## Background
A firm that rents equipment to restaurants wants a waiter robot: a standing human figure that carries food from kitchen to table on two trays held in front of it, then goes back. Units move between customers, are loaded and shoved by hurried staff, and meet spills and wet cloths. The firm needs 300 a year.

## Goals
- Carry 5 kg on each tray. Each tray has at least 330 x 230 mm of clear flat floor, 600 to 1,050 mm above the ground. Glasses 120 mm tall fit anywhere on the lower one.
- Find its way without rails or floor marks, at 0.7 m/s or more on the level.
- Work eight hours on a charge, at 24 V and a mean draw of 55 W.
- Go home when a guest touches it beside the trays.

## Constraints
- At most 620 mm wide, 800 mm long and 1,750 mm high; at most 70 kg empty.
- Turn round within a circle of 1.2 m.
- Indoor floors, dry or wet, with edges up to 3 mm and ramps up to 1 in 12. It may slow down on ramps.
- Stop within 0.5 m from full speed on the level, dry or wet. Never drive off a step.
- Stay put on a ramp when power fails, yet let staff wheel a stopped unit aside.
- Not fall over under a steady push of 60 N from any side, 1.2 m up, loaded or empty.
- Liquid spilled on the trays or figure must not run into the electrics.
- Staff change trays and batteries on site with hand tools, without taking the figure apart.

**Design reasoning**

**A load that hangs out in front**

Two laden trays reach far ahead of a figure that may be only 620 wide. That decides the base. I take 60 kg empty and 70 kg laden, 687 N. I estimate the laden centre of mass at 455 mm up and 38 mm ahead of the figure's axis.

I put two driven wheels on the axis, 376 apart, and steer by their difference in speed. The farthest point is then the lower tray's front corner at 506 mm, so the robot turns in a 1.01 m circle. Driving at the rear castors' line, 160 further back, would be steadier but needs 1.31 m, so it loses.

Four castors stand in the corners, 350 by 352 apart. Their 38 mm wheels are small. A 50 mm wheel with the same trail sweeps a radius of 42, and the corner bays have 38, so the castors would have to move inward and the base would shrink. I keep the small wheel; what it misses at edges stays open, as told below.

Two 12 V 22 Ah lead-acid batteries, 12.6 kg, lie low and 136 behind the axle. A lithium pack of about 4 kg is the obvious alternative, but here the weight is useful. With lead, a push from behind lifts the laden robot's rear castors at (687 x 0.138 - 294 x 0.176) / 1.2 = 36 N. With lithium in the same place that falls to about 14 N.

**Six wheels on an uneven floor**

If the driven wheels were rigid, the castors could bridge a hollow and leave them spinning. Each motor therefore hangs in a 6 mm steel arm that pivots 180 ahead of the axle and swings 3 degrees, or 9.4 mm, each way. The foot of a 1 in 12 ramp asks 352 / 4 / 12 = 7.3 mm. A spring fitted at 83 N, plus the drive's weight, gives each tyre about 147 N.

The arm's neck is weakest at the outer hinge bush, when a tyre is shoved sideways. On the crest of a ramp the tyre bears about 206 N, so a dry floor can push it with 144 N. A neck 28 deep in mild steel would bend there with 270 MPa before twist, past its yield of 235. I make it 36 deep, of which the bush leaves 24, and cut the arm from S355MC: 144 x 180 / (24 x 6 x 6 / 6) = 180 MPa, or about 220 with the twist of 20 N m, against a yield of 355.

Each wheel has a 60 W motor at 3,000 rpm with a 25:1 planetary head: 0.19 x 25 x 0.85 = 4 N m at 120 rpm. On a 127 mm tyre that is 0.8 m/s and 126 N for the pair. The ramp pulls with 57 N. Gaining 0.5 m/s each second takes 45 N with the rotors counted, and rolling about 14 N, so 116 N in all.

The wheel hangs 53 from the gearhead's face. I give its hub two 6804 bearings in an aluminium housing, so that the gearhead doesn't carry it. At the arm's upper stop the tyre bears about 222 N, so the outer bearing takes 222 x 43.9 / 17.4 = 560 N. A skid of 155 N sideways, the most that a dry floor gives there, adds 155 x 63.5 / 17.4 = 566 N. It is rated for over 2 kN.

Spring-applied brakes sit on the motors and also give 126 N at the tyres. With 19 kg of rotor inertia counted, a stop from 0.8 m/s takes 89 x 0.64 / 2 / 126 = 0.23 m, plus 0.08 m for 0.1 s of delay. On wet tile, at a friction of 0.3, the tyres hold only 78 N, because braking lifts the arms a little; the stop is then 0.37 m. Ramps are taken at 0.4 m/s. A button on the back opens the brakes while staff hold it.

Four nylon skids, 7 above the floor at front and rear, catch the robot when it tips.

**Trays that the shells must not carry**

The figure needs seamless hollow shells, and plastic arms would creep under the trays. So a steel skeleton carries the load: a 6 mm chassis, two aluminium decks on eight pillars, a 40 x 40 x 2 mast, a shoulder bar, and a steel core in each arm. Laden trays and a 60 N push together bend the mast with about 30 MPa at its cable holes.

A welded elbow would be simplest, but it can't be threaded into a closed, bent arm. The 12 mm core goes in at the shoulder and a 25 mm square tube at the wrist, and an M8 rod draws them together at 14 kN. The joint opens at about 96 N m; half the laden trays puts 22 on it. Pins on each core drop into milled slots in the shoulder bar, which sets the forearms without measuring.

Stainless C-shaped brackets on the forearms hold both trays. The lower one stands 48 further forward, to clear the widening skirt. The touch buttons sit on the brackets.

**Shells that swell, and soup**

At 300 a year I choose rotational moulding in PA6, 4 mm thick, for skirt, torso, head, arms and hands. Injection moulding would need very large tools and would split each shell along a seam. Openings are routed afterwards, and the shells are painted.

PA6 grows about 0.7% in damp air, 2 mm on each side of the hem. The hem's screws therefore slide in slots, and the hatch floats. The torso hangs from the neck over a collar on the skirt. The collar ends 12 inside the torso and 14 above the upper tray's rim, so a spill runs off outside. The 15 mm gap below the torso's edge takes up growth and scatter.

Trays, hatch and the hood over its vents are thermoformed ABS. Brackets, chassis and swing arms are laser-cut, the bent ones with room for their bend radii. Pillars, hubs and housings are turned.

**Seeing and wiring**

A bought laser scanner looks out of a slot at 177 high. Two infrared and two ultrasonic sensors under the trays watch for what it misses ahead, and one infrared sensor looks back. Two floor sensors see a step about 580 ahead of the front castors. Two more lead the rear castors by 53 when the robot backs at 0.1 m/s.

Battery and motor leads stay in the base. Looms climb inside the mast through grommets that pass them with their plugs on, and the motor leads have slack for the arms' swing.

**Putting it together and getting back in**

Castors, drives, decks and mast go on the chassis, and the skirt is lowered over them. The bust is built on the bench and lowered over the mast. Brackets and trays follow, and the batteries slide in last through the rear hatch.

**Against the brief**

The model that follows still lacks the brakes' hand release, the hatch's seal, the stand for work on the drives and the control program; all four hold up its release.

- Payload: 5 kg a tray, met by calculation: the elbow bears 22 of 96 N m, the mast 30 of 235 MPa.
- Trays: met. Clear floor is about 368 x 263 between the screw heads, at 715 and 920 high. The lowest point over the lower tray is the arm, 137 above its floor.
- Navigation without marks: scanner fitted, to be tested on site. Speed: met, 0.8 m/s.
- Eight hours: 440 of 528 Wh, which is deep for lead-acid. To be tested, as is the 55 W. Worn to 80%, the pair holds 422 Wh and misses it, so it must be replaced before then or give way to larger batteries; how long it lasts has to be worked out.
- Touch to go home: met by an 86 mm touch button on each bracket; the drive home is to be tested with the navigation.
- Size: met, 560 x 712 x 1,550. Mass: about 60 kg, to be weighed. Turning: met, 1.01 m.
- Ramps: the climb (57 + 14 = 71 N, where wet tyres grip with about 100) and the swing arms' strength on the crest are met by calculation; the arms are still to be tested under that sideways push.
- Edges of 3 mm: the front castors bear 271 N and need 174 N to start over one, against 252 N peak. Met on a dry floor. Missed from a standstill on wet tile, where the tyres grip with about 100 N; there it needs a run-up. The control program, which isn't in the model yet, must back off and take one; how fast, with full trays, has to be tested.
- Stopping: met by calculation, 0.31 m dry and 0.37 m wet. Steps: to be tested.
- Holding on a ramp: met, 78 N wet against 57. Wheeling aside: met while the batteries feed the release button, missed once they don't. The brakes must get a hand release, pulled from the back and closing when let go; its room beside the motors has to be worked out.
- Push of 60 N: it stays up by calculation, to be tested. Laden and pushed from behind, it drops onto the skids at 65 N and goes over them at about 77. The least is sideways and empty, with the castors turned inward: about 588 x 0.149 / 1.2 = 73 N. Laden, it already rocks at 36 N, which can spill a full glass; whether that will do has to be asked of the firm.
- Spills: met at the waist, by the collar. The hatch's vents lie at the computers' height, where a spill down the back would run in, so a hood covers them that is open only below. The hatch's edge laps the skirt by 20 but has no seal, and must get one. Sponge seals close the gaps of 2 round the scanner and 3 round the arms' spacers, and silicone fills the holes round the leads in the forearms' sides. Whether all these keep liquid out is to be tested, with the computers' heat: the hood's mouth has about two thirds of the vents' area.
- Trays and batteries: met. Four screws free a tray. Behind the hatch's six screws, two nuts free the clamp and two screws the stop, and the batteries slide out.

The weak spot in service is the drives. To reach one, mast and shells must be unbolted and raised 500 mm. I accept that for a closed figure. A stand must hold them up while hands are underneath; where it grips has to be worked out.

design.py (build123d, millimetres) builds the pieces and their assembly, and ends with product, the parts list, where each made piece names the folder of its shop programs. Its other words: bodies: what moves as one, the first standing still; joins: how the copies of a body hold; joints: a tree, each at 0 in the pose drawn; stops: copies that meet at the end of a range; couples: gears, screws, belts and cables; rolls: how it runs on the floor; springs: their two ends; cables: drawn only; order: each copy with the way it comes from, and how far; show: about six seconds of the product at work; along: threaded on before the wire is fixed; carries: the load of its use; yearly: how many are made in a year; spec: the ratings, loads, sizes and flows of such a product; drives: what moves each axis; tools: tool points with their payload; unit: two parts of one bought reducer or screw. Part 1 of 4:

FILE: design.py
"""Humanoid waiter robot with two trays, on a differential-drive base. It faces -y; its left side is +x."""
import functools
import math
from bisect import bisect
from itertools import accumulate

from build123d import *


WALL = 4
EDGE = 6  # radius of a moulded edge
HEM, WAIST, NECK_TOP, CROWN = 25, 928, 1282, 1550
# The skirt stands on the chassis and the bust hangs on the mast. The torso's edge hangs over a collar on the skirt, which ends above the upper tray's rim,
# so that spills run off outside. The 15 under that edge take up the mouldings' scatter (6 either way) and their growth in damp air (0.72%, here 9)
SKIRT_TOP, TORSO_LOW, COLLAR_TOP, WAIST_PLAY, COLLAR_RIM, COLLAR_ROOT = 926, 941, 953, 2, 8, 2
TORSO_MOUTH = (97, -76, 79, 2.4, 2.8)  # half width, front, back, fullness in front and behind
SKIRT_MID, TORSO_MID = 0, 5  # the y at which each is widest, and its mould parts
# z, half width, front, back, fullness in front and behind (2 is an ellipse)
SKIRT = [(HEM, 279, -250, 240, 3.9, 2.7), (100, 275, -247, 235, 3.9, 2.7), (200, 264, -237, 224, 3.7, 2.7), (350, 236, -217, 203, 3.4, 2.6),
         (560, 186, -178, 167, 3.0, 2.5), (740, 145, -137, 133, 2.7, 2.4), (850, 121, -107, 110, 2.5, 2.4), (WAIST, 103, -80, 91, 2.4, 2.7)]
TORSO = [(WAIST, 99, -77, 87, 2.4, 2.8), (962, 115, -96, 93, 2.5, 3.3), (1000, 135, -121, 95, 2.5, 3.3), (1038, 144, -140, 96, 2.6, 3.3),
         (1075, 149, -146, 96, 2.6, 3.3), (1112, 153, -132, 96, 2.6, 3.3), (1150, 157, -103, 94, 2.6, 3.3), (1182, 160, -75, 80, 2.6, 3.0),
         (1200, 159, -62, 66, 2.4, 2.5), (1210, 143, -57, 59, 2.2, 2.2), (1217, 105, -55, 56, 2.0, 2.0), (1226, 68, -53, 54, 2.0, 2.0),
         (1242, 53, -51, 53, 2.0, 2.0), (1262, 52, -51, 53, 2.0, 2.0), (NECK_TOP, 52, -51, 53, 2.0, 2.0)]
BACK = 86  # the flat between the shoulder blades
SLOT_Z, SLOT_HIGH, SLOT_DRAFT = 177, 38, 1
SLOT_BACK, SLOT_R, SLOT_CORNER = -88, 1000, 12  # the slot's back wall is an arc
OPENING = (252, -224, 212, 110, 165)  # under the skirt: half width, front, back, front and rear corner radii
CASTOR_BAY, BAY_BLEND = 38, 20  # in its corners the opening runs out to the wall, 3 clear of each castor's sweep
ARMPIT, SEAM_LEAN = (137, 0, 1000), 4
SEAM = Plane(ARMPIT, x_dir=(0, 1, 0), z_dir=(math.cos(math.radians(SEAM_LEAN)), 0, -math.sin(math.radians(SEAM_LEAN))))
ARM_X, FOREARM_Z, WRIST = 177, 877.5, -215
WRIST_PLAY, WRIST_PIN, WRIST_PIN_X = 3.5, (3, 8), 21  # the shells stand clear of the steel inside them
SHOULDER_HOLES = [(42, 1080), (-26, 1125)]  # y, z of the screws that locate and clamp an arm's bond
# Round the shoulder: inner x, z; outer x, z; front, back
SHOULDER = [(138.5, 1005, 176, 1202, -54, 64), (139.5, 1001, 199, 1186, -53, 63), (140.5, 997, 211, 1158, -53, 62), (141.5, 992, 215, 1110, -51, 61),
            (142, 985, 215, 1050, -46, 59), (142, 974, 214, 995, -41, 57), (142, 952, 213, 955, -37, 55)]
# Round the elbow and along the forearm: half width; upper y, z; lower y, z
FOREARM = [(35, -38, 929, 54, 910), (35, -44, 917, 45, 866), (34, -53, 912, 8, 843), (33, -72, 910, -50, 845), (31, -120, 907, -120, 847),
           (29, -170, 902, -170, 852), (28, WRIST, 898, WRIST, 857)]
HAND, HAND_Y = (34, 63, 24.5), -250  # half sizes and middle of the mitten
HEAD_Z = 1420
# radius, z
HEAD = [(0, CROWN), (45, 1544), (84, 1525), (113, 1492), (130, 1450), (133, 1415), (126, 1373), (106, 1332), (79, 1301), (54, NECK_TOP)]
EAR_TIP, EAR_R, EAR_BLEND = 159, 68, 24
VISOR_TOP, VISOR_LOW, VISOR_HALF, VISOR_BOW, VISOR_CORNER = 1478, 1343, 107, 10, 18
VISOR_T, VISOR_GAP, VISOR_LEDGE, BOND = 1, 0.4, 8, 0.2  # it lies in a recess, on a ledge
EYE_X, EYE_Z, EYE_D, EYE_T = 48, 1412, 25, 3
MIC_X, MIC_Z, MIC_HOLE = 10, 1358, 3
# z, half width, front, back
SCARF = [(1196, 46, -50, 44), (1208, 58, -68, 52), (1224, 68, -72, 61), (1245, 65, -67, 63), (1265, 61, -62, 62), (NECK_TOP - 1, 56, -55, 57)]
SCARF_FOLD, SCARF_PITCH = 1.2, 19
KNOT, KNOT_R, SCARF_END = (0, 69, 1254), 12, [(8, 4, 3), (34, 10, 3), (62, 3, 1.5)]  # along, half width, half thickness
SPEAKER_Z, SPEAKER_D, SPEAKER_HOLE, SPEAKER_PCD, SPEAKER_TILT, SPEAKER_Y = 838, 88, 66, 77, 17, -105  # at the belly, below the upper tray

# Trays and brackets
TRAY_W, TRAY_D, TRAY_H, TRAY_T, TRAY_CORNER, TRAY_LIP, TRAY_SLOPE = 450, 320, 22, 2.8, 46, 8, 12
TRAY_ROLL, TRAY_FALL = 4.5, 8  # the lip's outer edge is rolled down at 45 degrees; how far the sheet falls there before it is trimmed
# The lower tray's rim stands clear of the skirt by enough for the laden frame's sag and for the moulding's scatter and growth
UPPER_Y, UPPER_Z, LOWER_Y, LOWER_Z = -262, 917, -310, 712  # middle and underside of each tray
TRAY_SCREW_X = 188
UPPER_SCREWS = [(148, -130), (TRAY_SCREW_X, -298)]  # rear and front
LOWER_SCREWS = [(TRAY_SCREW_X, -181), (TRAY_SCREW_X, -357)]
STRIP = (400, 24, 4)  # under each pair of tray screws
BRACKET_X, BRACKET_T = 228, 3
BRACKET_TOP, BRACKET_LOW = UPPER_Z - STRIP[2], LOWER_Z - STRIP[2]
TOP_FLANGE, LOW_FLANGE = (136, -112, -314), (174, -130, -372)  # inner x, rear y, front y
BRACKET_BAND, BRACKET_NECK = 24, [(-143, -284), (-168, -324)]  # rear and front y of the web, above and below
EXIT_SIDE, EXIT_T, EXIT_PITCH, EXIT_Y, EXIT_Z = 86, 20, 60, -222, 846  # 86 type wall box
EXIT_FACE, EXIT_SEAM = 9, 0.8  # its face plate, and the groove behind that
EXIT_WAY, EXIT_HOLE = (-196, 872), 11  # y, z of its cable; the hole passes a three-pole JST PH plug, 9 across its corners, and in the arm it is then filled with silicone
SPACER_Y, SPACER_H, SPACER_D, SPACER_HOLE = (-160, -255), 20, 10, 16
# Under each tray's front strip two sensors look ahead: infrared ones beside the hands, and ultrasonic ones at the height of table tops
LOOKOUT_X, LOOKOUT_AHEAD, LOOKOUT_DROP, LOOKOUT_OUT = 120, 18, 17, 10
LOOKOUT_W, LOOKOUT_PITCH, LOOKOUT_T = 26, 14, 2
# The front floor sensors hang under the brackets and see the floor 580 ahead of the castors; with 0.1 s of delay a stop from 0.8 m/s takes 310, on wet tile 370
CLIFF_X, CLIFF_Y, CLIFF_TILT, CLIFF_W, CLIFF_LEG, CLIFF_TAIL, CLIFF_AT = 196, -300, 35, 38, 13, 24, 16
TRAY_WAY_Z = 690  # the leads of these four leave the skirt under the lower tray, through a grommet that is filled with silicone

# Chassis
CASTOR_H, CASTOR_D, CASTOR_W, CASTOR_TRAIL, CASTOR_PLATE, CASTOR_HOLES = 51, 38, 17, 16, 48, 36
CASTOR_T, CASTOR_RACE, CASTOR_RACE_H, CASTOR_HUB, CASTOR_AXLE = 2, 30, 5, 20, 5
CASTOR_X, CASTOR_FRONT, CASTOR_REAR = 175, -192, 160
CASTORS = [(x, y) for y in (CASTOR_FRONT, CASTOR_REAR) for x in (CASTOR_X, -CASTOR_X)]
CHASSIS_T, CHASSIS_GAP, CHASSIS_FLANGE = 6, 4, (-105, 40, 35)  # the side flanges: front y, rear y, height
FLOOR = CASTOR_H + CHASSIS_T
CHASSIS = tuple(v - math.copysign(CHASSIS_GAP, v) for v in OPENING)
MOTOR_BAY, WHEEL_BAY = (6, 47), (169, 212, 67)  # inner x, half length; inner x, outer x, half length: a wheel comes out downward
RAIL_Y, RAIL, RAIL_HALF = 64, (30, 3), 169  # angle under each pair of pillars
FOOT_T, FOOT_W, FOOT_PITCH, FOOT_IN, FOOT_WEB, FOOT_OUT, FOOT_EDGE = 3, 96, 60, -18, -4.5, 14, 10  # skirt brackets; screws and web measured from the chassis' edge
# The hem's shoulder screws slide in slots, which keep the skirt centred: it grows 1.9 a side, and may go 3.5 out and 1.5 in
HEM_PITCH, HEM_SLOT, HEM_SLOT_OUT = 24, 10.5, 1
GLIDE_SCREW, GLIDE_THREAD, GLIDE_HEAD = (5, 5), (4, 5), (9, 2.5, 2.5)  # the shoulder and the thread: diameter, length; the head: diameter, height, key
GLIDE_WASHER, HEM_WASHER_T, HATCH_WASHER_T, WAVE_WASHER = (15, 5.3), 1.2, 1, (10, 5.3, 0.5)
# Skids under the front and rear brackets stand 7 above the floor, clear of a 1 in 12 ramp, and catch the robot if it is pushed or pitches
SKID_D, SKID_H, SKID_R, SKID_OUT, SKID_PITCH, SKID_WEB, SKID_RECESS = 16, 15, 2.5, 6, 72, 5.5, 10
FEET = [((CHASSIS[0], 0), 0), ((0, CHASSIS[2]), 90), ((-CHASSIS[0], 0), 180), ((0, CHASSIS[1]), 270)]
REAR_CLIFF, CHASSIS_WAY = (80, 197), (212, 106)  # a rear floor sensor and its lead: it is 53 ahead of the castors when the robot backs, at 0.1 m/s
CLIFF, CLIFF_PITCH, CLIFF_EAR = (20, 14, 8), 28, 2  # a floor sensor's case
DOWEL_D = 4
SENSOR_D, SENSOR_L, SENSOR_NUT = 18, 50, (24, 4)  # M18 x 1 barrel

# Drive units
WHEEL_D, WHEEL_W, TRACK, TYRE_T = 127, 32, 376, 12
AXLE_Z = WHEEL_D / 2
GEAR_X, GEAR_SIDE, GEAR_PCD, GEAR_L, MOTOR_L, BRAKE_L, ENCODER_L, RATIO = 135, 80, 94, 46, 57, 14, 10, 25  # 80 frame: four M5 on a 94 circle
GEAR_PILOT, SHAFT_D, SHAFT_L, KEY = 5, 12, 32, (4, 20)  # DIN 6885 key
HOUSING_RELIEF = 0.6  # the housing's spigot and its bearings stand off the gearhead, so that both seat on the arm even where its plate is thin
BEARING_D, BEARING_OD, BEARING_W, BEARING_AT = 20, 32, 7, (GEAR_PILOT + HOUSING_RELIEF, 23)  # 6804, from the gearhead's face
HOUSING_D, HOUSING_L, HOUSING_SPIGOT, HOUSING_FLANGE, HOUSING_PCD = 42, 32, 40, (68, 7), 55
BEARING_SEAT = BEARING_OD + 0.02  # the outer rings are set in retaining compound
HUB_FLANGE, HUB_AT, HUB_SPIGOT, HUB_PCD, HUB_RECESS, KEYWAY, WEB_T = (52, 6), 33, (24, 4), 40, 17, 7.8, 8
JOURNAL, HUB_PLAY = BEARING_D - 0.03, 0.6  # the hub's washer seats on the shaft's end, so that its screw loads no bearing
SWING_T, SWING_IN, SWING_FRONT, SWING_NECK, SWING = 6, 85, -204, (14, 22), 3  # SWING_NECK: below and above the pivot; SWING: degrees each way, 9.4 mm at the wheel; the foot of a 1 in 12 ramp asks 7.3
PIVOT_Y, PIVOT_Z, PIVOT_D, BUSH_OD, BUSH_FLANGE = -180, 78, 10, 12, 1
PIN_HEAD, PIN_GROOVE = (15, 3), (8, 1.1, 0.5)  # the groove's diameter, width and end play
SUPPORT_T, SUPPORT_L, SUPPORT_PLAY, SUPPORT_HOLES = 3, 28, 0.6, (24, 15)
# A support slips over its two dowels with a reamed hole and a milled slot: the slot takes up 0.5 either way in their distance, and the play lets it turn 0.05 degrees
SUPPORT_DOWEL_X, SUPPORT_DOWEL_L, SUPPORT_DOWEL_HOLE, SUPPORT_DOWEL_SLOT = 18, 8, DOWEL_D + 0.03, DOWEL_D + 1
SHIM = (16, PIVOT_D + 0.1, 0.5)  # DIN 988, picked at fitting to leave 0.1 a side
SUPPORT_X = (SWING_IN + GEAR_X + SWING_T) / 2
SUPPORT_HALF = (GEAR_X + SWING_T - SWING_IN) / 2 + BUSH_FLANGE + SUPPORT_PLAY
SPRING_X, SEAT_Z, SEAT_SLOT, SEAT_TRAVEL = 159, 105, (16, 11), 12.6
GUIDE_L, GUIDE_THREAD = 130, 28  # ISO 4014: the seat moves along its plain shank, 1.5 clear on each side
# 4.4 N/mm and 83 N: with the drive's own weight a tyre bears 147 N, and 89 N at the foot of a ramp. Braking takes 0.43 of its force off that load,
# so that on wet tile (friction 0.3) the tyres brake with 78 N, and on a dry floor (0.7) with 158 N.
SPRING_WIRE, SPRING_OD, SPRING_COILS, SPRING_FREE, SPRING_FITTED = 2.5, 25, 8, 73, 54
SPRING_TOP = SEAT_Z + SWING_T + SPRING_FITTED
STOP_D, STOP_BORE, NUT_8 = 18, 7.5, 6.8
DROOP_STOP, BUMP_STOP = SEAT_Z - SEAT_TRAVEL - FLOOR - NUT_8, SPRING_FITTED - SEAT_TRAVEL

# Batteries, decks and mast
BATTERY, BATTERY_Y, BATTERY_GAP, TERMINAL = (181, 77, 167), 136, 1, (77, -26, 4)
BATTERY_TRAY_T, BATTERY_LIP, HOLD_X, HOLD_W, HOLD_ROD, HOLD_EAR = 3, 16, 189, 34, 187, 20
HOLD_Y, HOLD_END = 156, HOLD_X + 7  # the clamp lies 23 behind the poles
BATTERY_PLAY, KEEPER, KEEPER_HOLES = 2, (120, 28, 20), (45, 19)  # the stop behind the batteries: width, foot, height; x, y of its screws
BOOT_D, BOOT_H, BOOT_L, BOOT_WALL, POLE_D = 15, 12, 24, 1.2, 12
BATTERY_TOP = FLOOR + BATTERY_TRAY_T + BATTERY[2]
SCANNER_Y, SCANNER_Z, SCANNER_D, SCANNER_H, SCANNER_HOLES, SCANNER_HOLE = -143, 147, 76, 41, (46, 36), 80
SCANNER_SEAL = (4, 12)  # a sponge ring in the skirt's hole: its height over the scanner's foot, and its own
STAND, STAND_FOOT, STAND_T, STAND_WINDOW = (108, 60), (67, 18), 2, (114, 84)  # it rises through the chassis, and comes out from below
PILLAR_X, PILLAR_D, PILLAR_L, PILLAR_THREAD, TOMMY_HOLE, DECK_T = 50, 16, 195, 20, 5, 3
PILLARS = [(x, y) for y in (-RAIL_Y, RAIL_Y) for x in (PILLAR_X, -PILLAR_X)]
MIDDLE = FLOOR + PILLAR_L + DECK_T  # the decks' upper faces
TOP = MIDDLE + PILLAR_L + DECK_T
DECK_FRONT = (70, -78, -58)  # half width and y of the straight, y at the sides: the skirt's slot comes down past it
MIDDLE_DECK, TOP_DECK = (185, 172, 60), (178, 140, 70)  # half width, back, rear corner radius
GROMMET_HOLE, MAST_HOLE = 22, 18  # their bores, 4 less, pass the leads with their plugs on
MIDDLE_WAYS = [(66, 0), (-66, 0), (0, -63), (110, 66), (-110, 66)]
TOP_WAYS = [(88, 72), (-88, 72), (0, 0)]
MAST, MAST_WALL, MAST_R, MAST_TOP, MAST_FOOT, LOOM_HOLE = 40, 2, 3, 1390, (128, 156, 6), 30
MAST_WAYS = [(520, 90), (520, 270), (812, 0), (1010, 180), (1050, 90), (1050, 270)]  # z, and degrees round from the front
BAR, BAR_Z, BAR_HOLES = (164, 64, 6), 1100, [(x, z) for x in (36, 60) for z in (-18, 18)]
# As the bust is lowered, a chamfer leads each core in front of the bar, and its two pins ride down a milled slot and land on its floor.
# That sets each forearm within 0.3, and brings the screw holes into line
GUIDE_X, GUIDE_PITCH, GUIDE_PIN, GUIDE_PLAY, GUIDE_MOUTH, BAR_LEAD = 72, 40, (5, 20), 0.05, (14, 8), 4
GUIDE_WAY = (24, 16, 56)  # passes the pins through the torso's shoulder: y, width, height
CORE_T, CORE_W, CORE_LEAN, CORE_END = 12, 24, 8, 15
CORE_Y = MAST / 2 - CORE_T  # its front face
CORE_SLOT, ARM_WAY, SHOULDER_REACH = (1014, 1186, 3, 23), (-24, 1075, 14), 16  # low z, high z, front y, rear y; y, z and size of the cable's hole
# The tie rod, class 8.8, is drawn to 14 kN (22 N m) by a full-height nut of class 8 (proof load 32 kN): the elbow stays shut to 96 N m, and the laden trays put 22 on it
TUBE, TUBE_WALL, TUBE_R, TUBE_END, TIE_ROD = 25, 2, 4, -270, 310
TIE_CAP, TUBE_PLAY, PILOT = (30, 6), 0.2, 4  # the cap's spigot and the core's two dowels stand PILOT deep in the tube
NUT_STRIP, NUT_STRIP_Y, NUT_STRIP_SCREWS = (16, 5), (-130, -265), (-140, -235)  # it is screwed under the tube's roof, clear of the tie rod: section; y of its ends and of its screws

# Electrics
STANDOFF_H, STANDOFF_D, BOARD_T = 12, 4.2, 1.6
MAIN_BOARD, MAIN_HOLES = (82, 100), (72, 90)
# Sockets along each side of the main board, by their y, and along its front and back, by their x
SIDE_SOCKETS = {"front floor": -34.5, "driver": -20, "motor": -1.5, "rear floor": 12, "chest": 23.5, "eye": 35}
FRONT_SOCKETS, BACK_SOCKETS, SOCKET_ROWS = {"ultrasonic": 24, "brake": 12}, {"supply": 20, "computer": 8, "charger": -6, "relay": -20}, (35, 44)
CHEST_BOARD, CHEST_HOLES, CHEST_POST = (60, 56), (28, 44), (8, 5)  # behind the screen; the posts' height and stud
CHEST_SOCKETS = {"lookout": (22, 11), "exit": (22, 0), "back": (22, -11), "chest": (8, 0)}  # on each side
DRIVER_SOCKETS = {"supply": (0, 34), "motor": (0, -34), "control": (-32, 0)}
DRIVER_BOARD, DRIVER_HOLES, DRIVER_X, DRIVER_Y = (76, 84), (66, 74), 130, -5
EYE_BOARD, EYE_HOLES = (32, 44), 34
COMPUTER, COMPUTER_HOLES, COMPUTER_X, COMPUTER_Y = (72, 100), (64, 92), 122, 0  # Pico-ITX
AMPLIFIER, AMPLIFIER_HOLES, AMPLIFIER_Y = (54, 34), (46, 26), 112
DIN_Y, DIN_X, DIN_H, DIN_SCREWS = 128, (-145, 150), 7.5, (-134.2, 139.2)  # EN 60715 rail, 35 x 7.5
# middle x, width, height
FUSE, BREAKER, RELAY, BLOCKS, RAIL_12V, RAIL_5V = (-102, 18, 62), (-84, 18, 72), (-66, 18, 66), (-39, 36, 42), (5.5, 53, 55), (47, 30, 55)
CONTROL_FUSE, CHARGE_FUSE, LINK_FUSE, GUARD, LIMITER = (66.5, 9, 48), (75.5, 9, 48), (125, 18, 62), (98, 36, 55), (-120, 18, 55)
DEVICE_L, DEVICE_NOSE, DEVICE_SHOULDER = 80, 45, 36
SOCKET_Z, SOCKET_HOLE = 610, 16.25  # GX16, in the skirt's back above the hatch
RELEASE_Z, RELEASE_HOLE = 800, 16.25  # the brakes' release button, where a hand pushes the skirt's back
RELEASE_BARREL, RELEASE_THREAD_L, RELEASE_DEPTH, RELEASE_HEAD, RELEASE_HEAD_H, RELEASE_NUT, RELEASE_PANEL = 16, 15, 26, 18, 2, 18, 2
RELEASE_BUTTON, RELEASE_RAISE, RELEASE_TRAVEL, RELEASE_TABS, RELEASE_TAB_L = 12, 0.3, 2.5, (-4, 0, 4), 7
# The hatch's opening, as half widths and z: both batteries slide out through it, and a hand reaches the boards of both decks
HATCH_OPENING, HATCH_CORNER = [(HOLD_END + 2, 56), (HOLD_END + 2, 256), (100, 560)], 12
HATCH_Z, HATCH_LAP, HATCH_T, HATCH_GAP = 308, 20, 3.1, 0.1
FORMED_OVER = 0.12  # the formed sheet is this much over its mean thickness where the screws bear
HATCH_HOLE = 10  # the hatch floats under sprung washers, 2.5 each way round each shoulder screw; the skirt's growth moves the farthest by 2
HATCH_SCREWS = [(130, 48), (HOLD_END + 10, 240), (70, 568)]
HATCH_VENTS, VENT = [(x, z) for x in (-42, 42) for z in range(456, 516, 14)], (64, 6)
# The hood over the vents: half width, low and high z at y = 200, before it is cut off at its mouth
HOOD, HOOD_MOUTH, HOOD_DEEP, HOOD_T, HOOD_RIM = (82, 390, 526), 438, 15, 2.5, 10
SCREEN_Z, SCREEN, SCREEN_CUT, SCREEN_HOLES, SCREEN_VIEW = 1087, (196, 130), (172, 108), (184, 100), (155, 87)  # 7 inch
BUTTON_Z, BUTTON_HOLE, POWER_X, REAR_SENSOR_X = 985, 22.25, -52, 52
NECK_SCREWS, NECK_HOLE, FLANGE_T = [(x, y) for x in (31, -31) for y in (-8, 20)], 43, 3
POST_X, POST_Z, POST_L, EYE_PLATE, EYE_PLATE_T = 9, 1370, 60, (136, 82), 2
POST_SLOT = 18  # in the neck flange: the bust is set so that the wrists lie centred on their tubes
POST_PLATE = (34, 40, 6)  # tapped for the posts, and welded into the mast's top
FLANGE, EYE_PLATE_Y, EYE_PLATE_Z = (80, 28, 1387), -MAST / 2 - FLANGE_T - POST_L, 1399  # the neck flange's width, back and top
MIC_D, MIC_H, MIC_AT = 9.7, 4.5, (0, -11)

LOW, HIGH = (Align.CENTER, Align.CENTER, Align.MIN), (Align.CENTER, Align.CENTER, Align.MAX)
SIDES = (1, -1)  # left, right
FLIP = Rot(180, 0, 0)
CLEAR = {3: 3.4, 4: 4.5, 5: 5.5, 6: 6.6, 8: 9}  # clearance holes, ISO 273
CLINCH_HOLE = 6.4  # for an M5 self-clinching nut
EDGE_BREAK = 0.3  # on cut edges that a hand meets: the chassis and the tray strips are chamfered, the tray brackets and the scanner stand tumbled


# ---- Sculpted surfaces


def eased(rows, count, pace):
    """Rows at even steps, on curves that pass through the given ones and never overshoot them. pace: the distance between two rows."""
    steps = [pace(a, b) for a, b in zip(rows, rows[1:])]
    rates = [[(v - u) / h for u, v in zip(a, b)] for a, b, h in zip(rows, rows[1:], steps)]
    slopes = [rates[0], *([3 * (g + h) / ((2 * h + g) / p + (2 * g + h) / q) if p * q > 0 else 0 for p, q in zip(a, b)]
                          for a, b, g, h in zip(rates, rates[1:], steps, steps[1:])), rates[-1]]
    starts, out = [0, *accumulate(steps)], []
    for i in range(count):
        s = i * starts[-1] / (count - 1)
        k = min(bisect(starts, s), len(steps)) - 1
        t, h = (s - starts[k]) / steps[k], steps[k]
        out.append([(1 + 2 * t) * (1 - t) ** 2 * a + t * (1 - t) ** 2 * h * p + t * t * (3 - 2 * t) * b + t * t * (t - 1) * h * q
                    for a, b, p, q in zip(rows[k], rows[k + 1], slopes[k], slopes[k + 1])])
    return out


def spaced(loop, count=48):
    """Points at even steps along a closed run of points."""
    loop = [*loop, loop[0]]
    run = [0, *accumulate(math.dist(a, b) for a, b in zip(loop, loop[1:]))]
    spots = [(bisect(run, s := run[-1] * k / count) - 1, s) for k in range(count)]
    return [Vector(*(a + (b - a) * (s - run[i]) / (run[i + 1] - run[i]) for a, b in zip(loop[i], loop[i + 1]))) for i, s in spots]


def ring(centre, side, first, second, full=(2, 2)):
    """A section round centre: it starts at the end of the vector first, passes side, and reaches second half way round."""
    loop = []
    for k in range(480):
        c, s = math.cos(math.tau * k / 480), math.sin(math.tau * k / 480)
        reach, n = (first, full[0]) if c > 0 else (second, full[1])
        r = (abs(c) ** n + abs(s) ** n) ** (-1 / n)
        loop.append([o + r * (abs(c) * u + s * v) for o, u, v in zip(centre, reach, side)])
    return spaced(loop)


def upright(rows, mid, count):
    """The level sections of the skirt, the torso or the scarf."""
    rows = eased(rows, count, lambda a, b: math.hypot(b[0] - a[0], max(abs(v - u) for u, v in zip(a[1:4], b[1:4]))))
    return [ring((0, mid, z), (-w, 0, 0), (0, back - mid, 0), (0, front - mid, 0), full[::-1] or (2, 2)) for z, w, front, back, *full in rows]


def normals_of(rings):
    """The outward normal of the surface at each point of its sections."""
    out = []
    for i, points in enumerate(rings):
        ahead = [b - a for a, b in zip(rings[max(i - 1, 0)], rings[min(i + 1, len(rings) - 1)])]
        around = [b - a for a, b in zip(points[-1:] + points, points[1:] + points[:1])]
        out.append([r.cross(a).normalized() for r, a in zip(around, ahead)])
    return out


def inset(rings, wall):
    """The sections of the surface that lies wall further in; only the two end sections stay level, at their heights."""
    normals = normals_of(rings)
    for i in (0, -1):
        normals[i] = [Vector(n.X, n.Y) / (n.X ** 2 + n.Y ** 2) for n in normals[i]]
    return [[p - n * wall for p, n in zip(points, row)] for points, row in zip(rings, normals)]


def hoop(points):
    return Wire([Edge.make_spline([*points, points[0]], tangents=[(points[1] - points[-1]) / 2] * 2, scale=False, parameters=list(range(len(points) + 1)))])


def lofted(rings):
    """A smooth solid through the sections. It is lofted through its lengthwise lines, so that it cannot twist in a bend."""
    rails = [Wire([Edge.make_spline(list(line), parameters=list(range(len(rings))))]) for line in zip(*[[*r, r[0]] for r in rings])]
    side = Shell.make_loft(rails).face()
    return Solid(Shell([side, *(Face(Wire([e])) for e in side.edges() if (e @ 0 - e @ 1).length < 0.01)]))


def prism(sketch, plane, length):
    """A sketch laid on a plane and drawn out along its normal."""
    return Solid.extrude(plane * sketch.face(), plane.z_dir * length)


def rounded(width, height, radius):
    with BuildSketch() as sketch:
        RectangleRounded(width, height, radius)
    return sketch.sketch


def plan(half, front, back, front_r, back_r, bay):
    """The outline of the chassis, or of the opening under the skirt, with a lobe of the radius bay round each castor."""
    with BuildSketch() as sketch:
        Polygon((-half, front), (half, front), (half, back), (-half, back), align=None)
        fillet(sketch.vertices().group_by(Axis.Y)[0], front_r)
        fillet(sketch.vertices().group_by(Axis.Y)[-1], back_r)
        plain = sketch.wire()
        with Locations(*CASTORS):
            Circle(bay)
        fillet([v for v in sketch.vertices() if plain.distance_to(v) < 0.01 and min(math.dist((v.X, v.Y), c) for c in CASTORS) < bay + 0.01], BAY_BLEND)
    return sketch.sketch


def bent(points, t, inside=1):
    """The section of a sheet of thickness t that is bent along a middle line, with an inside radius of so many thicknesses."""
    with BuildSketch() as sketch:
        with BuildLine():
            FilletPolyline(*points, radius=(inside + 0.5) * t)
        trace(line_width=t)
    return sketch.sketch


def facing(body, start, way):
    """The place where a ray meets a body's surface, with z pointing out of it."""
    point, normal = min(body.find_intersection_points(Axis(start, way)), key=lambda hit: (hit[0] - Vector(start)).length)
    return Plane(point, z_dir=normal).location


def from_back(z, x=0):
    return Plane((x, 400, z), x_dir=(1, 0, 0), z_dir=(0, -1, 0))


# ---- Skirt and hatch

SPEAKER_SEAT = Plane((0, SPEAKER_Y, SPEAKER_Z), x_dir=(1, 0, 0), z_dir=(0, -math.cos(math.radians(SPEAKER_TILT)), math.sin(math.radians(SPEAKER_TILT))))
SPEAKER_SCREWS = [SPEAKER_SEAT.location * Rot(0, 0, 45 + 90 * k) * Pos(SPEAKER_PCD / 2, 0) for k in range(4)]
FOOT_PLACES = [Pos(*at) * Rot(0, 0, turn) for at, turn in FEET]
HEM_SCREWS = [place * Pos(FOOT_OUT, s * HEM_PITCH / 2, HEM) * Rot(180, 0, 0) for place in FOOT_PLACES for s in SIDES]


@functools.cache
def skirt_body(wall=0):
    """The skirt's plain outside, or the surface that lies wall further in."""
    return Solid.make_loft([hoop(points) for points in inset(upright(SKIRT, SKIRT_MID, 10), wall)])


def slot_room(grow=0):
    """The scanner's slot. Its back falls away to the sides, so that the scanner sees more than half a turn."""
    high, near, far = SLOT_HIGH / 2 + grow, SLOT_R - grow, SLOT_R + 200
    flare = (far - near) * math.tan(math.radians(SLOT_DRAFT))
    with BuildSketch() as section:
        Polygon((near, -high), (far, -high - flare), (far, high + flare), (near, high), align=None)
        fillet(section.vertices().group_by(Axis.X)[0], SLOT_CORNER + grow)
    return Pos(0, SLOT_BACK + SLOT_R, SLOT_Z) * Rot(0, 0, -120) * Solid.revolve(Plane.XZ * section.face(), 60, Axis.Z)


def speaker_seat(grow=0):
    """A shallow dish that leaves a flat for the loudspeaker."""
    r = SPEAKER_D / 2 + 1 + grow * math.tan(math.radians(15))
    return Solid.make_cone(r, r + 20 / math.tan(math.radians(30)), 20, SPEAKER_SEAT.offset(-grow))


def waist(z, less=0):
    """The torso's mouth, or the section that lies less further in."""
    half, front, back, *full = TORSO_MOUTH
    return ring((0, TORSO_MID, z), (less - half, 0, 0), (0, back - TORSO_MID - less, 0), (0, front - TORSO_MID + less, 0), full[::-1])


def waist_window(z, less=0):
    points = waist(z, less)
    return Face(Wire([Edge.make_three_point_arc(points[k - 2], points[k - 1], points[k]) for k in range(0, len(points), 2)]))


def collar(wall=0):
    """It rises from the skirt's top into the torso."""
    root = SKIRT_TOP - 2 * WALL
    with BuildPart() as upstand:
        extrude(Face(hoop(waist(root, WAIST_PLAY + wall))), amount=COLLAR_TOP - wall - root, dir=(0, 0, 1))
        fillet(upstand.edges().group_by(Axis.Z)[-1], EDGE - 0.68 * wall)
    return upstand.part


@functools.cache
def skirt_moulding(wall=0):
    """The skirt as moulded, with the slot, the collar and the loudspeaker's seat, or the hollow that lies wall further in."""
    with BuildPart() as skirt:
        add(skirt_body(wall))
        add(slot_room(wall), mode=Mode.SUBTRACT)
        if wall:
            split(bisect_by=Plane.XY.offset(HEM + wall), keep=Keep.TOP)
        split(bisect_by=Plane.XY.offset(SKIRT_TOP - wall), keep=Keep.BOTTOM)
        side = skirt.faces().sort_by(SortBy.AREA)[-1]
        fillet([e for e in side.edges() if e.bounding_box().size.Z < 2 * SLOT_HIGH], EDGE - 0.68 * wall)  # hem, waist and the slot's lips
        add(collar(wall))
        fillet(min((e for e in skirt.edges() if e.is_closed and abs(e.center().Z - SKIRT_TOP + wall) < 0.01), key=lambda e: e.length), COLLAR_ROOT + wall)
        add(speaker_seat(wall), mode=Mode.SUBTRACT)
    return skirt.part


@functools.cache
def hatch_screws():
    return [facing(skirt_body(), (s * x, 400, z), (0, -1, 0)) for s in SIDES for x, z in HATCH_SCREWS]


SOCKET_SEAT, TRAY_WAY = facing(skirt_body(), (0, 400, SOCKET_Z), (0, -1, 0)), facing(skirt_body(), (0, -400, TRAY_WAY_Z), (0, 1, 0))
RELEASE_SEAT = Plane(facing(skirt_body(), (0, 400, RELEASE_Z), (0, -1, 0)))
RELEASE_PLACE = Plane(RELEASE_SEAT.origin, x_dir=(1, 0, 0), z_dir=RELEASE_SEAT.z_dir).location  # its tabs lie side by side
SKIRT_HOLES = [*((place, 5) for place in [*HEM_SCREWS, *hatch_screws(), *SPEAKER_SCREWS]), (SOCKET_SEAT, SOCKET_HOLE), (RELEASE_PLACE, RELEASE_HOLE), (TRAY_WAY, MAST_HOLE)]


def hatch_outline(grow=0):
    with BuildSketch() as outline:
        Polygon(*HATCH_OPENING, *[(-x, z) for x, z in HATCH_OPENING[::-1]], align=None)
        fillet(outline.vertices(), HATCH_CORNER)
        if grow:
            offset(amount=grow)
    return from_back(0) * outline.face()


def skirt_windows():
    """The outlines of the openings underneath, at the waist, for the hatch, the scanner and the loudspeaker."""
    circle = lambda d, plane: Face(Wire.make_circle(d / 2, plane))
    return (Plane.XY.offset(HEM) * plan(*OPENING, CASTOR_BAY), waist_window(COLLAR_TOP, WAIST_PLAY + COLLAR_RIM), hatch_outline(),  # the hatch's opening
            circle(SCANNER_HOLE, Plane((0, SCANNER_Y, SLOT_Z - SLOT_HIGH / 2))), circle(SPEAKER_HOLE, SPEAKER_SEAT))


def through(window, reach=WALL + 2):
    """What a window takes out of the wall that it lies on."""
    normal = window.face().normal_at()
    return Solid.extrude(Pos(-normal * reach) * window.face(), normal * 2 * reach)


def make_skirt():
    cuts = [*(through(window, reach) for window, reach in zip(skirt_windows(), (WALL + 1, WALL + 1, 280, 10, 10))),
            *(place * drilled(d) for place, d in SKIRT_HOLES)]
    with BuildPart() as skirt:
        add(skirt_moulding())
        add(skirt_moulding(WALL), mode=Mode.SUBTRACT)
        add(cuts, mode=Mode.SUBTRACT)
    return skirt.part


def drilled(d, above=2):
    """A hole through a shell's wall, whose outside lies at z = 0."""
    return Solid.make_cylinder(d / 2, WALL + 2 + above, Plane.XY.offset(-WALL - 2))


def hatch_windows():
    with BuildSketch() as vent:
        SlotOverall(*VENT)
    return [from_back(z, x) * vent.sketch for x, z in HATCH_VENTS]


def make_hatch():
    with BuildPart() as hatch:
        add(skirt_body(-HATCH_GAP - HATCH_T))
        add(through(hatch_outline(HATCH_LAP), 300), mode=Mode.INTERSECT)
        add(skirt_body(-HATCH_GAP), mode=Mode.SUBTRACT)
        add([through(window, 300) for window in hatch_windows()], mode=Mode.SUBTRACT)
        add([place * drilled(HATCH_HOLE, 5) for place in hatch_screws()], mode=Mode.SUBTRACT)
    return hatch.part


def over_vents(deep, grow=0):
    """What lies behind the vents, up to a height over the hatch, with sides that lean in at 10 degrees."""
    (half, low, high), rings = HOOD, []
    for y in (130, 230):
        more = grow + (200 - y) * math.tan(math.radians(10))
        outline = Pos(0, y, (low + high) / 2) * Plane.XZ.location * rounded(2 * (half + more), high - low + 2 * more, 14 + grow)
        rings.append(outline.wire())
    with BuildPart() as room:
        add(skirt_body(-HATCH_GAP - HATCH_T - BOND - deep))
        add(Solid.make_loft(rings, ruled=True), mode=Mode.INTERSECT)
    return room.part


def make_vent_hood():
    """It is open below, and glued to the hatch by a rim round its top and sides."""
    with BuildPart() as hood:
        add(over_vents(HOOD_DEEP + HOOD_T))
        add(over_vents(HOOD_T, HOOD_RIM))
        add([over_vents(HOOD_DEEP, -HOOD_T), skirt_body(-HATCH_GAP - HATCH_T - BOND)], mode=Mode.SUBTRACT)
        split(bisect_by=Plane.XY.offset(HOOD_MOUTH), keep=Keep.TOP)
    return hood.part


# ---- Torso and arms

ON_BACK = Plane((0, BACK, 0), x_dir=(-1, 0, 0), z_dir=(0, 1, 0)).location
SCREEN_SCREWS = [ON_BACK * Pos(s * SCREEN_HOLES[0] / 2, SCREEN_Z + t * SCREEN_HOLES[1] / 2) for s in SIDES for t in SIDES]
STOP_PLACE, POWER_PLACE, REAR_SENSOR_PLACE = (ON_BACK * Pos(-x, BUTTON_Z) for x in (0, POWER_X, REAR_SENSOR_X))
# On the torso's shoulder faces, left then right, with z pointing into the arm
SHOULDER_SCREWS = [Pos(s * ARMPIT[0], y, ARMPIT[2]) * Rot(0, s * SEAM_LEAN, 0) * Pos(0, 0, z - ARMPIT[2]) * Rot(0, s * 90, 0) for s in SIDES for y, z in SHOULDER_HOLES]
WRIST_PINS = [Pos(s * WRIST_PIN_X, WRIST) * Rot(90, 0, 0) for s in SIDES]  # from the forearm's axis, with z pointing into the hand
TORSO_HOLES = [(STOP_PLACE, BUTTON_HOLE), (POWER_PLACE, BUTTON_HOLE), (REAR_SENSOR_PLACE, SENSOR_D + 0.5), *((place, 5) for place in SCREEN_SCREWS),
               *((Pos(x, y, NECK_TOP), CLEAR[5]) for x, y in NECK_SCREWS), *((place, CLEAR[4]) for place in SHOULDER_SCREWS)]


@functools.cache
def torso_body(wall=0):
    seam = SEAM.offset(-wall)
    with BuildPart() as torso:
        add(lofted(inset(upright(TORSO, TORSO_MID, 44), wall)))
        for s in SIDES:  # the faces that the arms are bonded to
            split(bisect_by=Plane((s * seam.origin.X, 0, seam.origin.Z), z_dir=(s * seam.z_dir.X, 0, seam.z_dir.Z)), keep=Keep.BOTTOM)
        split(bisect_by=Plane.XZ.offset(wall - BACK), keep=Keep.TOP)
        split(bisect_by=Plane.XY.offset(TORSO_LOW + wall), keep=Keep.TOP)  # the edge that hangs over the skirt's collar
        fillet(torso.faces().sort_by(Axis.Z)[0].edges(), EDGE - wall)
    return torso.part


def shoulder_windows(s=1, lean=0):
    """The slot for the arm's core and the hole for its cables"""
    (low, high, front, rear), (y, z, d) = CORE_SLOT, ARM_WAY
    face = Pos(s * (ARMPIT[0] + 6), 0, BAR_Z) * Rot(0, s * lean, 0) * Pos(0, 0, -BAR_Z) * Plane.YZ.location
    return face * Pos((front + rear) / 2, (low + high) / 2) * rounded(rear - front, high - low, 5), face * Pos(y, z) * Face(Wire.make_circle(d / 2))


def guide_window(s):
    return Pos(s * (ARMPIT[0] + 6), GUIDE_WAY[0], BAR_Z) * Plane.YZ.location * rounded(*GUIDE_WAY[1:], 5)


def neck_window():
    return Plane.XY.offset(NECK_TOP) * rounded(NECK_HOLE, NECK_HOLE, 4.5)


def screen_window():
    return ON_BACK * Pos(0, SCREEN_Z) * rounded(*SCREEN_CUT, 7)


def make_torso():
    room = torso_body(WALL).split(Plane.XY.offset(NECK_TOP - WALL), Keep.BOTTOM)
    cuts = [through(waist_window(TORSO_LOW), WALL + 1), through(neck_window()), through(screen_window()),
            *(through(window, SHOULDER_REACH) for s in SIDES for window in (*shoulder_windows(s), guide_window(s))), *(place * drilled(d) for place, d in TORSO_HOLES)]
    with BuildPart() as torso:
        add(torso_body())
        add(room, mode=Mode.SUBTRACT)
        add(cuts, mode=Mode.SUBTRACT)
    return torso.part


@functools.cache
def arm_rings():
    """The left arm's sections. The first is the outline of the torso's shoulder face, so that the two meet without a step."""
    face = torso_body().faces().filter_by(GeomType.PLANE).sort_by(Axis.X)[-1]
    loop = [tuple(p) for p in face.outer_wire().positions([k / 400 for k in range(400)])]
    low = min(range(400), key=lambda k: loop[k][2] + abs(loop[k][1] - TORSO_MID))
    loop = loop[low:] + loop[:low]
    root, box = spaced(loop if loop[50][1] > loop[-50][1] else loop[:1] + loop[:0:-1]), face.bounding_box()
    # middle, half size toward the body, half size toward the back
    rows = [((x0 + x1) / 2, (front + back) / 2, (z0 + z1) / 2, (x0 - x1) / 2, 0, (z0 - z1) / 2, 0, (back - front) / 2, 0)
            for x0, z0, x1, z1, front, back in [(box.min.X, box.min.Z, box.max.X, box.max.Z, box.min.Y, box.max.Y), *SHOULDER]]
    rows += [(ARM_X, (y0 + y1) / 2, (z0 + z1) / 2, -w, 0, 0, 0, (y1 - y0) / 2, (z1 - z0) / 2) for w, y0, z0, y1, z1 in FOREARM]
    tips = lambda r: [[r[i] + s * r[i + k] for i in range(3)] for k in (3, 6) for s in SIDES]
    rings = [ring(r[:3], r[6:], r[3:6], [-v for v in r[3:6]]) for r in eased(rows, 40, lambda a, b: max(map(math.dist, tips(a), tips(b))))]
    return [[p + (a - b) * max(0, 1 - i / 8) ** 2 for p, a, b in zip(points, root, rings[0])] for i, points in enumerate(rings)]


@functools.cache
def arm_body():
    return lofted(arm_rings())


def arm_room():
    """The hollow in the arm: each lengthwise line lies a wall further in, and ends a wall short of the shoulder and of the wrist."""
    lines, normals = [], normals_of(arm_rings())
    for root, *line in zip(normals[0], *[[p - n * WALL for p, n in zip(points, row)] for points, row in zip(arm_rings(), normals)]):
        heights = [SEAM.to_local_coords(p).Z - WALL for p in line]
        k = next(k for k, height in enumerate(heights) if k and height > 0)
        start = k - heights[k] / (heights[k] - heights[k - 1])
        steps = [divmod(i + start * max(0, 1 - i / 10), 1) for i in range(len(line) - 1)]
        end = line[-1] + (line[-2] - line[-1]) * ((WRIST + WALL - line[-1].Y) / (line[-2].Y - line[-1].Y))
        lines.append([*(line[int(i)] + (line[int(i) + 1] - line[int(i)]) * t for i, t in steps), end])
        lean = root.dot(SEAM.z_dir)
        lines[-1][0] -= (root - SEAM.z_dir * lean) * max((1 + lean) ** 2 / 2, -1.4 * lean)  # the melt fills a sharp corner
    return lofted(list(zip(*lines)))


# The arm's opening for the forearm's tube: a hole at each corner, and one in the middle
WRIST_HOLES = [*((Pos(s * (TUBE / 2 - TUBE_R), WRIST, t * (TUBE / 2 - TUBE_R)) * Rot(90, 0, 0), 2 * (TUBE_R + WRIST_PLAY)) for s in SIDES for t in SIDES),
               (Pos(0, WRIST) * Rot(90, 0, 0), TUBE + 2 * WRIST_PLAY + 1), *((place, WRIST_PIN[0] + 0.1) for place in WRIST_PINS)]


def wrist_window():
    return Pos(0, WRIST - HAND_Y) * Plane.XZ.location * rounded(TUBE + 2 * WRIST_PLAY, TUBE + 2 * WRIST_PLAY, TUBE_R + WRIST_PLAY + 1.5)


def spacer_way(*start):
    return Solid.make_cylinder(SPACER_HOLE / 2, 40, Plane(start))


@functools.cache
def make_left_arm():
    cuts = [*(through(window, 8) for window in shoulder_windows(1, SEAM_LEAN)),
            spacer_way(ARM_X, SPACER_Y[0], FOREARM_Z), *(place * FLIP * drilled(5) for place in SHOULDER_SCREWS[:2]),
            *(Pos(ARM_X, 0, FOREARM_Z) * place * drilled(d) for place, d in WRIST_HOLES),
            *(Solid.make_cylinder(EXIT_HOLE / 2, 40, Plane((ARM_X, *EXIT_WAY), z_dir=(s, 0, 0))) for s in SIDES)]
    with BuildPart() as arm:
        add(arm_body())
        add(arm_room(), mode=Mode.SUBTRACT)
        add(cuts, mode=Mode.SUBTRACT)
    return arm.part


def make_right_arm():
    with BuildPart() as arm:
        add(make_left_arm().mirror(Plane.YZ))
    return arm.part


def egg(a, b, c):
    """An ellipsoid with those half sizes, whose poles lie along y."""
    return Solid.make_sphere(1, Plane.ZX).transform_geometry(Matrix([[a, 0, 0, 0], [0, b, 0, 0], [0, 0, c, 0]]))


def hand_body(wall=0):
    return egg(*(v - wall for v in HAND)).split(Plane.XZ.offset(HAND_Y - WRIST + wall))


def make_hand():
    with BuildPart() as hand:
        add(hand_body())
        add(hand_body(WALL), mode=Mode.SUBTRACT)
        add([through(wrist_window()), spacer_way(0, SPACER_Y[1] - HAND_Y, 0)], mode=Mode.SUBTRACT)
        add([Pos(0, -HAND_Y) * place * FLIP * drilled(WRIST_PIN[0] + 0.1) for place in WRIST_PINS], mode=Mode.SUBTRACT)
    return hand.part


# ---- Head


@functools.cache
def skull(wall=0):
    """The plain round of the head, or the surface that lies wall further in."""
    curve = Edge.make_spline([Vector(p) for p in HEAD], tangents=[Vector(1, 0), Vector(HEAD[-1]) - Vector(HEAD[-2])])
    points = [curve @ (k / 16) + (curve % (k / 16)).cross(Vector(0, 0, 1)) * wall for k in range(17)]
    with BuildPart() as head:
        with BuildSketch(Plane.YZ):
            with BuildLine():
                Spline(points, tangents=[curve % 0, curve % 1])
                Polyline(points[-1], (0, points[-1].Y), points[0])
            make_face()
        revolve(axis=Axis.Z)
    return head.part


def visor_outline(grow=0):
    """Level above and below, bowed at the sides."""
    corner, middle = VISOR_HALF - VISOR_BOW, (VISOR_TOP + VISOR_LOW) / 2
    with BuildSketch() as outline:
        with BuildLine():
            for s, z in zip(SIDES, (VISOR_TOP, VISOR_LOW)):
                Line((-corner, z), (corner, z))
                ThreePointArc((s * corner, VISOR_LOW), (s * VISOR_HALF, middle), (s * corner, VISOR_TOP))
        make_face()
        fillet(outline.vertices(), VISOR_CORNER)
        if grow:
            offset(amount=grow)
    return outline.sketch


def visor_seat(wall=0):
    """The recess that the visor lies in, with sides that slope at 30 degrees, or the one that lies wall further in."""
    edge = spaced([tuple(p) for p in visor_outline(VISOR_GAP).wire().positions([k / 400 for k in range(400)])], 60)
    corners = [Plane(facing(skull(VISOR_T + BOND), (p.X, -400, p.Y), (0, 1, 0))) for p in edge]
    across = [(b.origin - a.origin).cross(c.z_dir).normalized() for a, c, b in zip(corners[-1:] + corners, corners, corners[1:] + corners[:1])]
    slope = math.radians(30)
    foot, top = ([c.origin + t * math.copysign(1, t.Y) * (rise / math.tan(slope) + wall * math.tan(slope / 2)) + c.z_dir * (rise - wall) for c, t in zip(corners, across)]
                 for rise in (-0.3, 2))
    rings = [[Vector(p.X / 2, -20, (p.Z + HEAD_Z) / 2) for p in foot], foot, top, [Vector(p.X, -200, p.Z) for p in top]]
    return Solid.make_loft([hoop(points) for points in rings], ruled=True).cut(skull(wall + VISOR_T + BOND))


@functools.cache
def head_body(wall=0):
    """The head with its ears and the visor's seat."""
    seat = visor_seat(wall)
    with BuildPart() as head:
        add(skull(wall))
        add([Solid.make_sphere(EAR_R - wall, Plane((s * (EAR_TIP - EAR_R), 0, HEAD_Z), x_dir=(-s, 0, 0), z_dir=(0, 0, 1))) for s in SIDES])
        fillet([edge for ear in head.faces().filter_by(GeomType.SPHERE) for edge in ear.edges()], EAR_BLEND + wall)
        add(seat, mode=Mode.SUBTRACT)
    return head.part


def make_head():
    cuts = [prism(visor_outline(-VISOR_LEDGE), Plane.XZ, 200), through(neck_window()), *(Pos(x, y, NECK_TOP + WALL) * drilled(CLEAR[5]) for x, y in NECK_SCREWS)]
    with BuildPart() as head:
        add(head_body())
        add(head_body(WALL).split(Plane.XY.offset(NECK_TOP + WALL)), mode=Mode.SUBTRACT)
        add(cuts, mode=Mode.SUBTRACT)
    return head.part


@functools.cache
def eye_places():
    return [facing(skull(), (s * EYE_X, -400, EYE_Z), (0, 1, 0)) for s in SIDES]


def make_visor():
    with BuildPart() as visor:
        add(skull())
        add(prism(visor_outline(), Plane.XZ, 200), mode=Mode.INTERSECT)
        add(skull(VISOR_T), mode=Mode.SUBTRACT)
        add([place * drilled(EYE_D) for place in eye_places()], mode=Mode.SUBTRACT)
        with BuildSketch(Plane.XZ):
            with Locations((MIC_X, MIC_Z), (-MIC_X, MIC_Z)):
                Circle(MIC_HOLE / 2)
        extrude(amount=200, mode=Mode.SUBTRACT)
    return visor.part

def make_eye():
    with BuildPart() as eye:
        Cylinder(EYE_D / 2 - 0.1, EYE_T, align=LOW)
    return eye.part


def make_scarf():
    """A square of cloth, rolled, wound round the neck and knotted behind."""
    rings = upright(SCARF, 0, 30)
    fold = lambda p: SCARF_FOLD * math.sin(math.tau * (p.Z + 0.22 * p.X - 0.12 * p.Y) / SCARF_PITCH)
    with BuildPart() as scarf:
        add(lofted([[p + Vector(p.X, p.Y).normalized() * fold(p) for p in points] for points in rings]))
        with Locations(KNOT):
            Sphere(KNOT_R)
        for s in SIDES:  # the two ends hang down the back
            end = Plane(Pos(KNOT) * Rot(0, s * 32, 0) * Rot(-168, 0, 0))
            add(Solid.make_loft([Wire([Edge.make_ellipse(wide, thick, end.offset(at))]) for at, wide, thick in SCARF_END]))
        add(torso_body(), mode=Mode.SUBTRACT)
    return scarf.part


# ---- Trays


def tray_body(sunk=0):
    """The room above a tray's underside, or above the face that lies sunk further in, up to a flat top over the rim."""
    lean = math.atan2(TRAY_SLOPE, TRAY_H - TRAY_T)
    margin = TRAY_LIP + TRAY_SLOPE + sunk * math.tan(math.pi / 4 - lean / 2)
    rim, ridge = sunk + TRAY_H - TRAY_T, TRAY_ROLL - sunk * math.tan(math.pi / 8)
    with BuildPart() as body:
        with BuildSketch(Plane.XY.offset(rim - TRAY_FALL)):
            RectangleRounded(TRAY_W + 80, TRAY_D + 80, TRAY_CORNER)
        extrude(amount=TRAY_FALL + 10)
        for sections, mode in ((((rim - TRAY_FALL, ridge - TRAY_FALL), (rim, ridge)), Mode.SUBTRACT), (((sunk, margin), (rim, margin - TRAY_SLOPE)), Mode.ADD)):
            for z, more in sections:
                with BuildSketch(Plane.XY.offset(z)):
                    RectangleRounded(TRAY_W - 2 * more, TRAY_D - 2 * more, TRAY_CORNER - more)
            loft(ruled=True, mode=mode)
        for z, radius in ((sunk, 8 - sunk), (rim, 3 + sunk), (rim - TRAY_FALL, 6 - sunk)):
            fillet([e for e in body.edges() if abs(e.center().Z - z) < 0.01 and e.bounding_box().size.Z < 0.01
                    and abs(e.center().X) < TRAY_W / 2 + TRAY_FALL and abs(e.center().Y) < TRAY_D / 2 + TRAY_FALL], radius)
    return body.part


def tray(screws, middle):
    with BuildPart() as piece:
        extrude(rounded(TRAY_W, TRAY_D, TRAY_CORNER), amount=TRAY_H + 1)
        add(tray_body(), mode=Mode.INTERSECT)
        add(tray_body(TRAY_T), mode=Mode.SUBTRACT)
        with Locations(*[(s * x, y - middle, TRAY_H) for x, y in screws for s in SIDES]):
            Hole(2.25)
    return piece.part


def make_upper_tray():
    return tray(UPPER_SCREWS, UPPER_Y)


def make_lower_tray():
    return tray(LOWER_SCREWS, LOWER_Y)


@functools.cache
def make_left_bracket():
    top, low = BRACKET_TOP - BRACKET_T / 2, BRACKET_LOW - BRACKET_T / 2
    (rear_up, front_up), (rear_down, front_down) = BRACKET_NECK
    under, over = BRACKET_TOP - BRACKET_BAND, BRACKET_LOW + BRACKET_BAND
    with BuildSketch() as side:
        Polygon((TOP_FLANGE[1], top + 5), (TOP_FLANGE[2], top + 5), (TOP_FLANGE[2], under), (front_up, under - 8), (front_down, over + 6), (LOW_FLANGE[2], over - 4),
                (LOW_FLANGE[2], low - 5), (LOW_FLANGE[1], low - 5), (LOW_FLANGE[1], over - 4), (rear_down, over + 6), (rear_up, under - 8), (TOP_FLANGE[1], under), align=None)
        fillet(side.vertices().filter_by_position(Axis.Y, low + 10, top - 10), 8)
    with BuildPart() as bracket:
        add(prism(bent([(TOP_FLANGE[0], top), (BRACKET_X, top), (BRACKET_X, low), (LOW_FLANGE[0], low)], BRACKET_T), Plane.XZ, 400))
        add(prism(side.sketch, Plane.YZ, 300), mode=Mode.INTERSECT)
        fillet(bracket.edges().filter_by(Axis.Z).filter_by_position(Axis.X, 0, LOW_FLANGE[0] + 1), 5)
        for z, holes, d in ((top, UPPER_SCREWS, CLEAR[4]), (low, LOWER_SCREWS, CLEAR[4]), (top, [(ARM_X, y) for y in SPACER_Y], CLEAR[6]),
                            (low, [(CLIFF_X + s * LOOKOUT_PITCH / 2, CLIFF_Y) for s in SIDES], 3)):
            with Locations(*[(x, y, z) for x, y in holes]):
                Cylinder(d / 2, 2 * BRACKET_T, mode=Mode.SUBTRACT)
        with BuildSketch(Plane.YZ.offset(BRACKET_X)):
            with Locations(*[(EXIT_Y + s * EXIT_PITCH / 2, EXIT_Z) for s in SIDES]):
                Circle(2.25)
            with Locations(EXIT_WAY):
                Circle(EXIT_HOLE / 2)
        extrude(amount=BRACKET_T, both=True, mode=Mode.SUBTRACT)
    return bracket.part


def make_right_bracket():
    with BuildPart() as bracket:
        add(make_left_bracket().mirror(Plane.YZ))
    return bracket.part


def make_exit_case():
    with BuildPart() as case:
        with BuildSketch():
            RectangleRounded(EXIT_SIDE, EXIT_SIDE, 2)
        extrude(amount=EXIT_T)
        chamfer(case.edges().group_by(Axis.Z)[-1], 0.8)
        with BuildSketch(Plane.XY.offset(EXIT_T - EXIT_FACE)):
            Rectangle(2 * EXIT_SIDE, 2 * EXIT_SIDE)
            RectangleRounded(EXIT_SIDE - 2 * EXIT_SEAM, EXIT_SIDE - 2 * EXIT_SEAM, 2, mode=Mode.SUBTRACT)
        extrude(amount=-EXIT_SEAM, mode=Mode.SUBTRACT)
        with Locations((0, 0, EXIT_T)):
            Box(EXIT_SIDE - 6, EXIT_SIDE - 6, 2, align=HIGH, mode=Mode.SUBTRACT)
        with GridLocations(EXIT_PITCH, 0, 2, 1):
            Cylinder(2, 10, align=LOW, mode=Mode.SUBTRACT)
    return case.part


def make_exit_glass():
    with BuildPart() as glass:
        with Locations((0, 0, EXIT_T)):
            Box(EXIT_SIDE - 6, EXIT_SIDE - 6, 2, align=HIGH)
    return glass.part


# ---- What carries the trays


def make_strip():
    with BuildPart() as strip:
        with BuildSketch():
            RectangleRounded(*STRIP[:2], 4)
            with Locations(*[(s * x, 0) for x, y in UPPER_SCREWS for s in SIDES]):
                Circle(CLEAR[4] / 2, mode=Mode.SUBTRACT)
            with Locations(*[(side * LOOKOUT_X + s * LOOKOUT_PITCH / 2, 0) for side in SIDES for s in SIDES]):
                Circle(1.5, mode=Mode.SUBTRACT)
        extrude(amount=STRIP[2])
    return strip.part


def make_sensor_bracket():
    """It hangs under a tray's front strip."""
    t, front, drop = LOOKOUT_T, LOOKOUT_T / 2 - LOOKOUT_AHEAD, -LOOKOUT_DROP
    with BuildPart() as bracket:
        add(prism(bent([(8, -t / 2), (front, -t / 2), (front, drop - LOOKOUT_W / 2)], t), Plane.YZ.offset(-LOOKOUT_W / 2), LOOKOUT_W))
        fillet(bracket.edges().filter_by(Axis.Y).group_by(Axis.Z)[0], 10)
        with GridLocations(LOOKOUT_PITCH, 0, 2, 1):
            Hole(CLEAR[3] / 2)
        with Locations(Plane.XZ.offset(-front)), Locations((0, drop)):
            Cylinder(SENSOR_D / 2 + 0.25, 2 * t, mode=Mode.SUBTRACT)
    return bracket.part


CLIFF_BEND = Pos(0, CLIFF_LEG, -LOOKOUT_T / 2) * Rot(-CLIFF_TILT, 0, 0)
CLIFF_SEAT = CLIFF_BEND * Pos(0, CLIFF_AT, -LOOKOUT_T / 2) * FLIP


def make_floor_sensor_bracket():
    """Its tail is bent down, so that the sensor under it looks ahead."""
    t, tip = LOOKOUT_T, (CLIFF_BEND * Pos(0, CLIFF_TAIL)).position
    with BuildPart() as bracket:
        add(prism(bent([(-8, -t / 2), (CLIFF_LEG, -t / 2), (tip.Y, tip.Z)], t), Plane.YZ.offset(-CLIFF_W / 2), CLIFF_W))
        fillet(bracket.edges().filter_by(lambda e: abs(e.length - t) < 0.01 and abs(e.center().Y - CLIFF_LEG) > 5), 3)
        with GridLocations(LOOKOUT_PITCH, 0, 2, 1):
            Hole(CLEAR[3] / 2)
        with Locations(CLIFF_SEAT), GridLocations(CLIFF_PITCH, 0, 2, 1):
            Hole(1.5)
    return bracket.part


# In two opposite corners of the forearm's tube: x, z
CORE_DOWELS = [(ARM_X - s * (TUBE / 2 - TUBE_R - TUBE_PLAY), FOREARM_Z + s * (TUBE / 2 - TUBE_R - TUBE_PLAY)) for s in SIDES]


def make_arm_core():
    """A flat bar up the left upper arm, with a blade toward the mast. Turned over, it serves the right arm."""
    lean, half = math.radians(CORE_LEAN), BAR[1] / 2
    edge = lambda s, z: (ARM_X + s * CORE_W / 2 / math.cos(lean) - (z - FOREARM_Z) * math.tan(lean), z)
    tip, end, pad = MAST / 2 + 6, FOREARM_Z - CORE_END, TUBE / 2 + 1  # the forearm's tube bears on the pad all round
    with BuildPart() as core:
        with BuildSketch() as outline:
            Polygon((ARM_X + pad, end), (ARM_X + pad, FOREARM_Z + pad), edge(1, FOREARM_Z + 2 * pad), edge(1, BAR_Z + half), (tip, BAR_Z + half), (tip, BAR_Z - half),
                    edge(-1, BAR_Z - half), edge(-1, FOREARM_Z + 10), (edge(-1, FOREARM_Z + 10)[0], end), align=None)
            fillet(outline.vertices().filter_by_position(Axis.Y, BAR_Z - half, BAR_Z + half), 6)
            fillet(outline.vertices().group_by(Axis.Y)[0], 3)
            with Locations(*[(x, BAR_Z + z) for x, z in BAR_HOLES]):
                Circle(3, mode=Mode.SUBTRACT)
            with Locations((ARM_X, FOREARM_Z)):
                Circle(4, mode=Mode.SUBTRACT)
            with Locations((GUIDE_X, BAR_Z)), GridLocations(0, GUIDE_PITCH, 1, 2):
                Circle(GUIDE_PIN[0] / 2, mode=Mode.SUBTRACT)
            with Locations(*CORE_DOWELS):
                Circle(DOWEL_D / 2, mode=Mode.SUBTRACT)
        extrude(amount=CORE_T / 2, both=True)
    return core.part


def square_tube(side, wall, radius):
    with BuildSketch() as section:
        RectangleRounded(side, side, radius)
        RectangleRounded(side - 2 * wall, side - 2 * wall, radius - wall, mode=Mode.SUBTRACT)
    return section.sketch


def make_forearm_tube():
    with BuildPart() as tube:
        add(prism(square_tube(TUBE, TUBE_WALL, TUBE_R), Plane.XZ.offset(-CORE_Y), CORE_Y - TUBE_END))
        with Locations(*[(0, y, TUBE / 2) for y in SPACER_Y]):
            Hole(CLEAR[5] / 2, TUBE_WALL + 1)
        with Locations(*[(0, y, TUBE / 2) for y in NUT_STRIP_SCREWS]):
            Hole(CLEAR[3] / 2, TUBE_WALL + 1)
    return tube.part
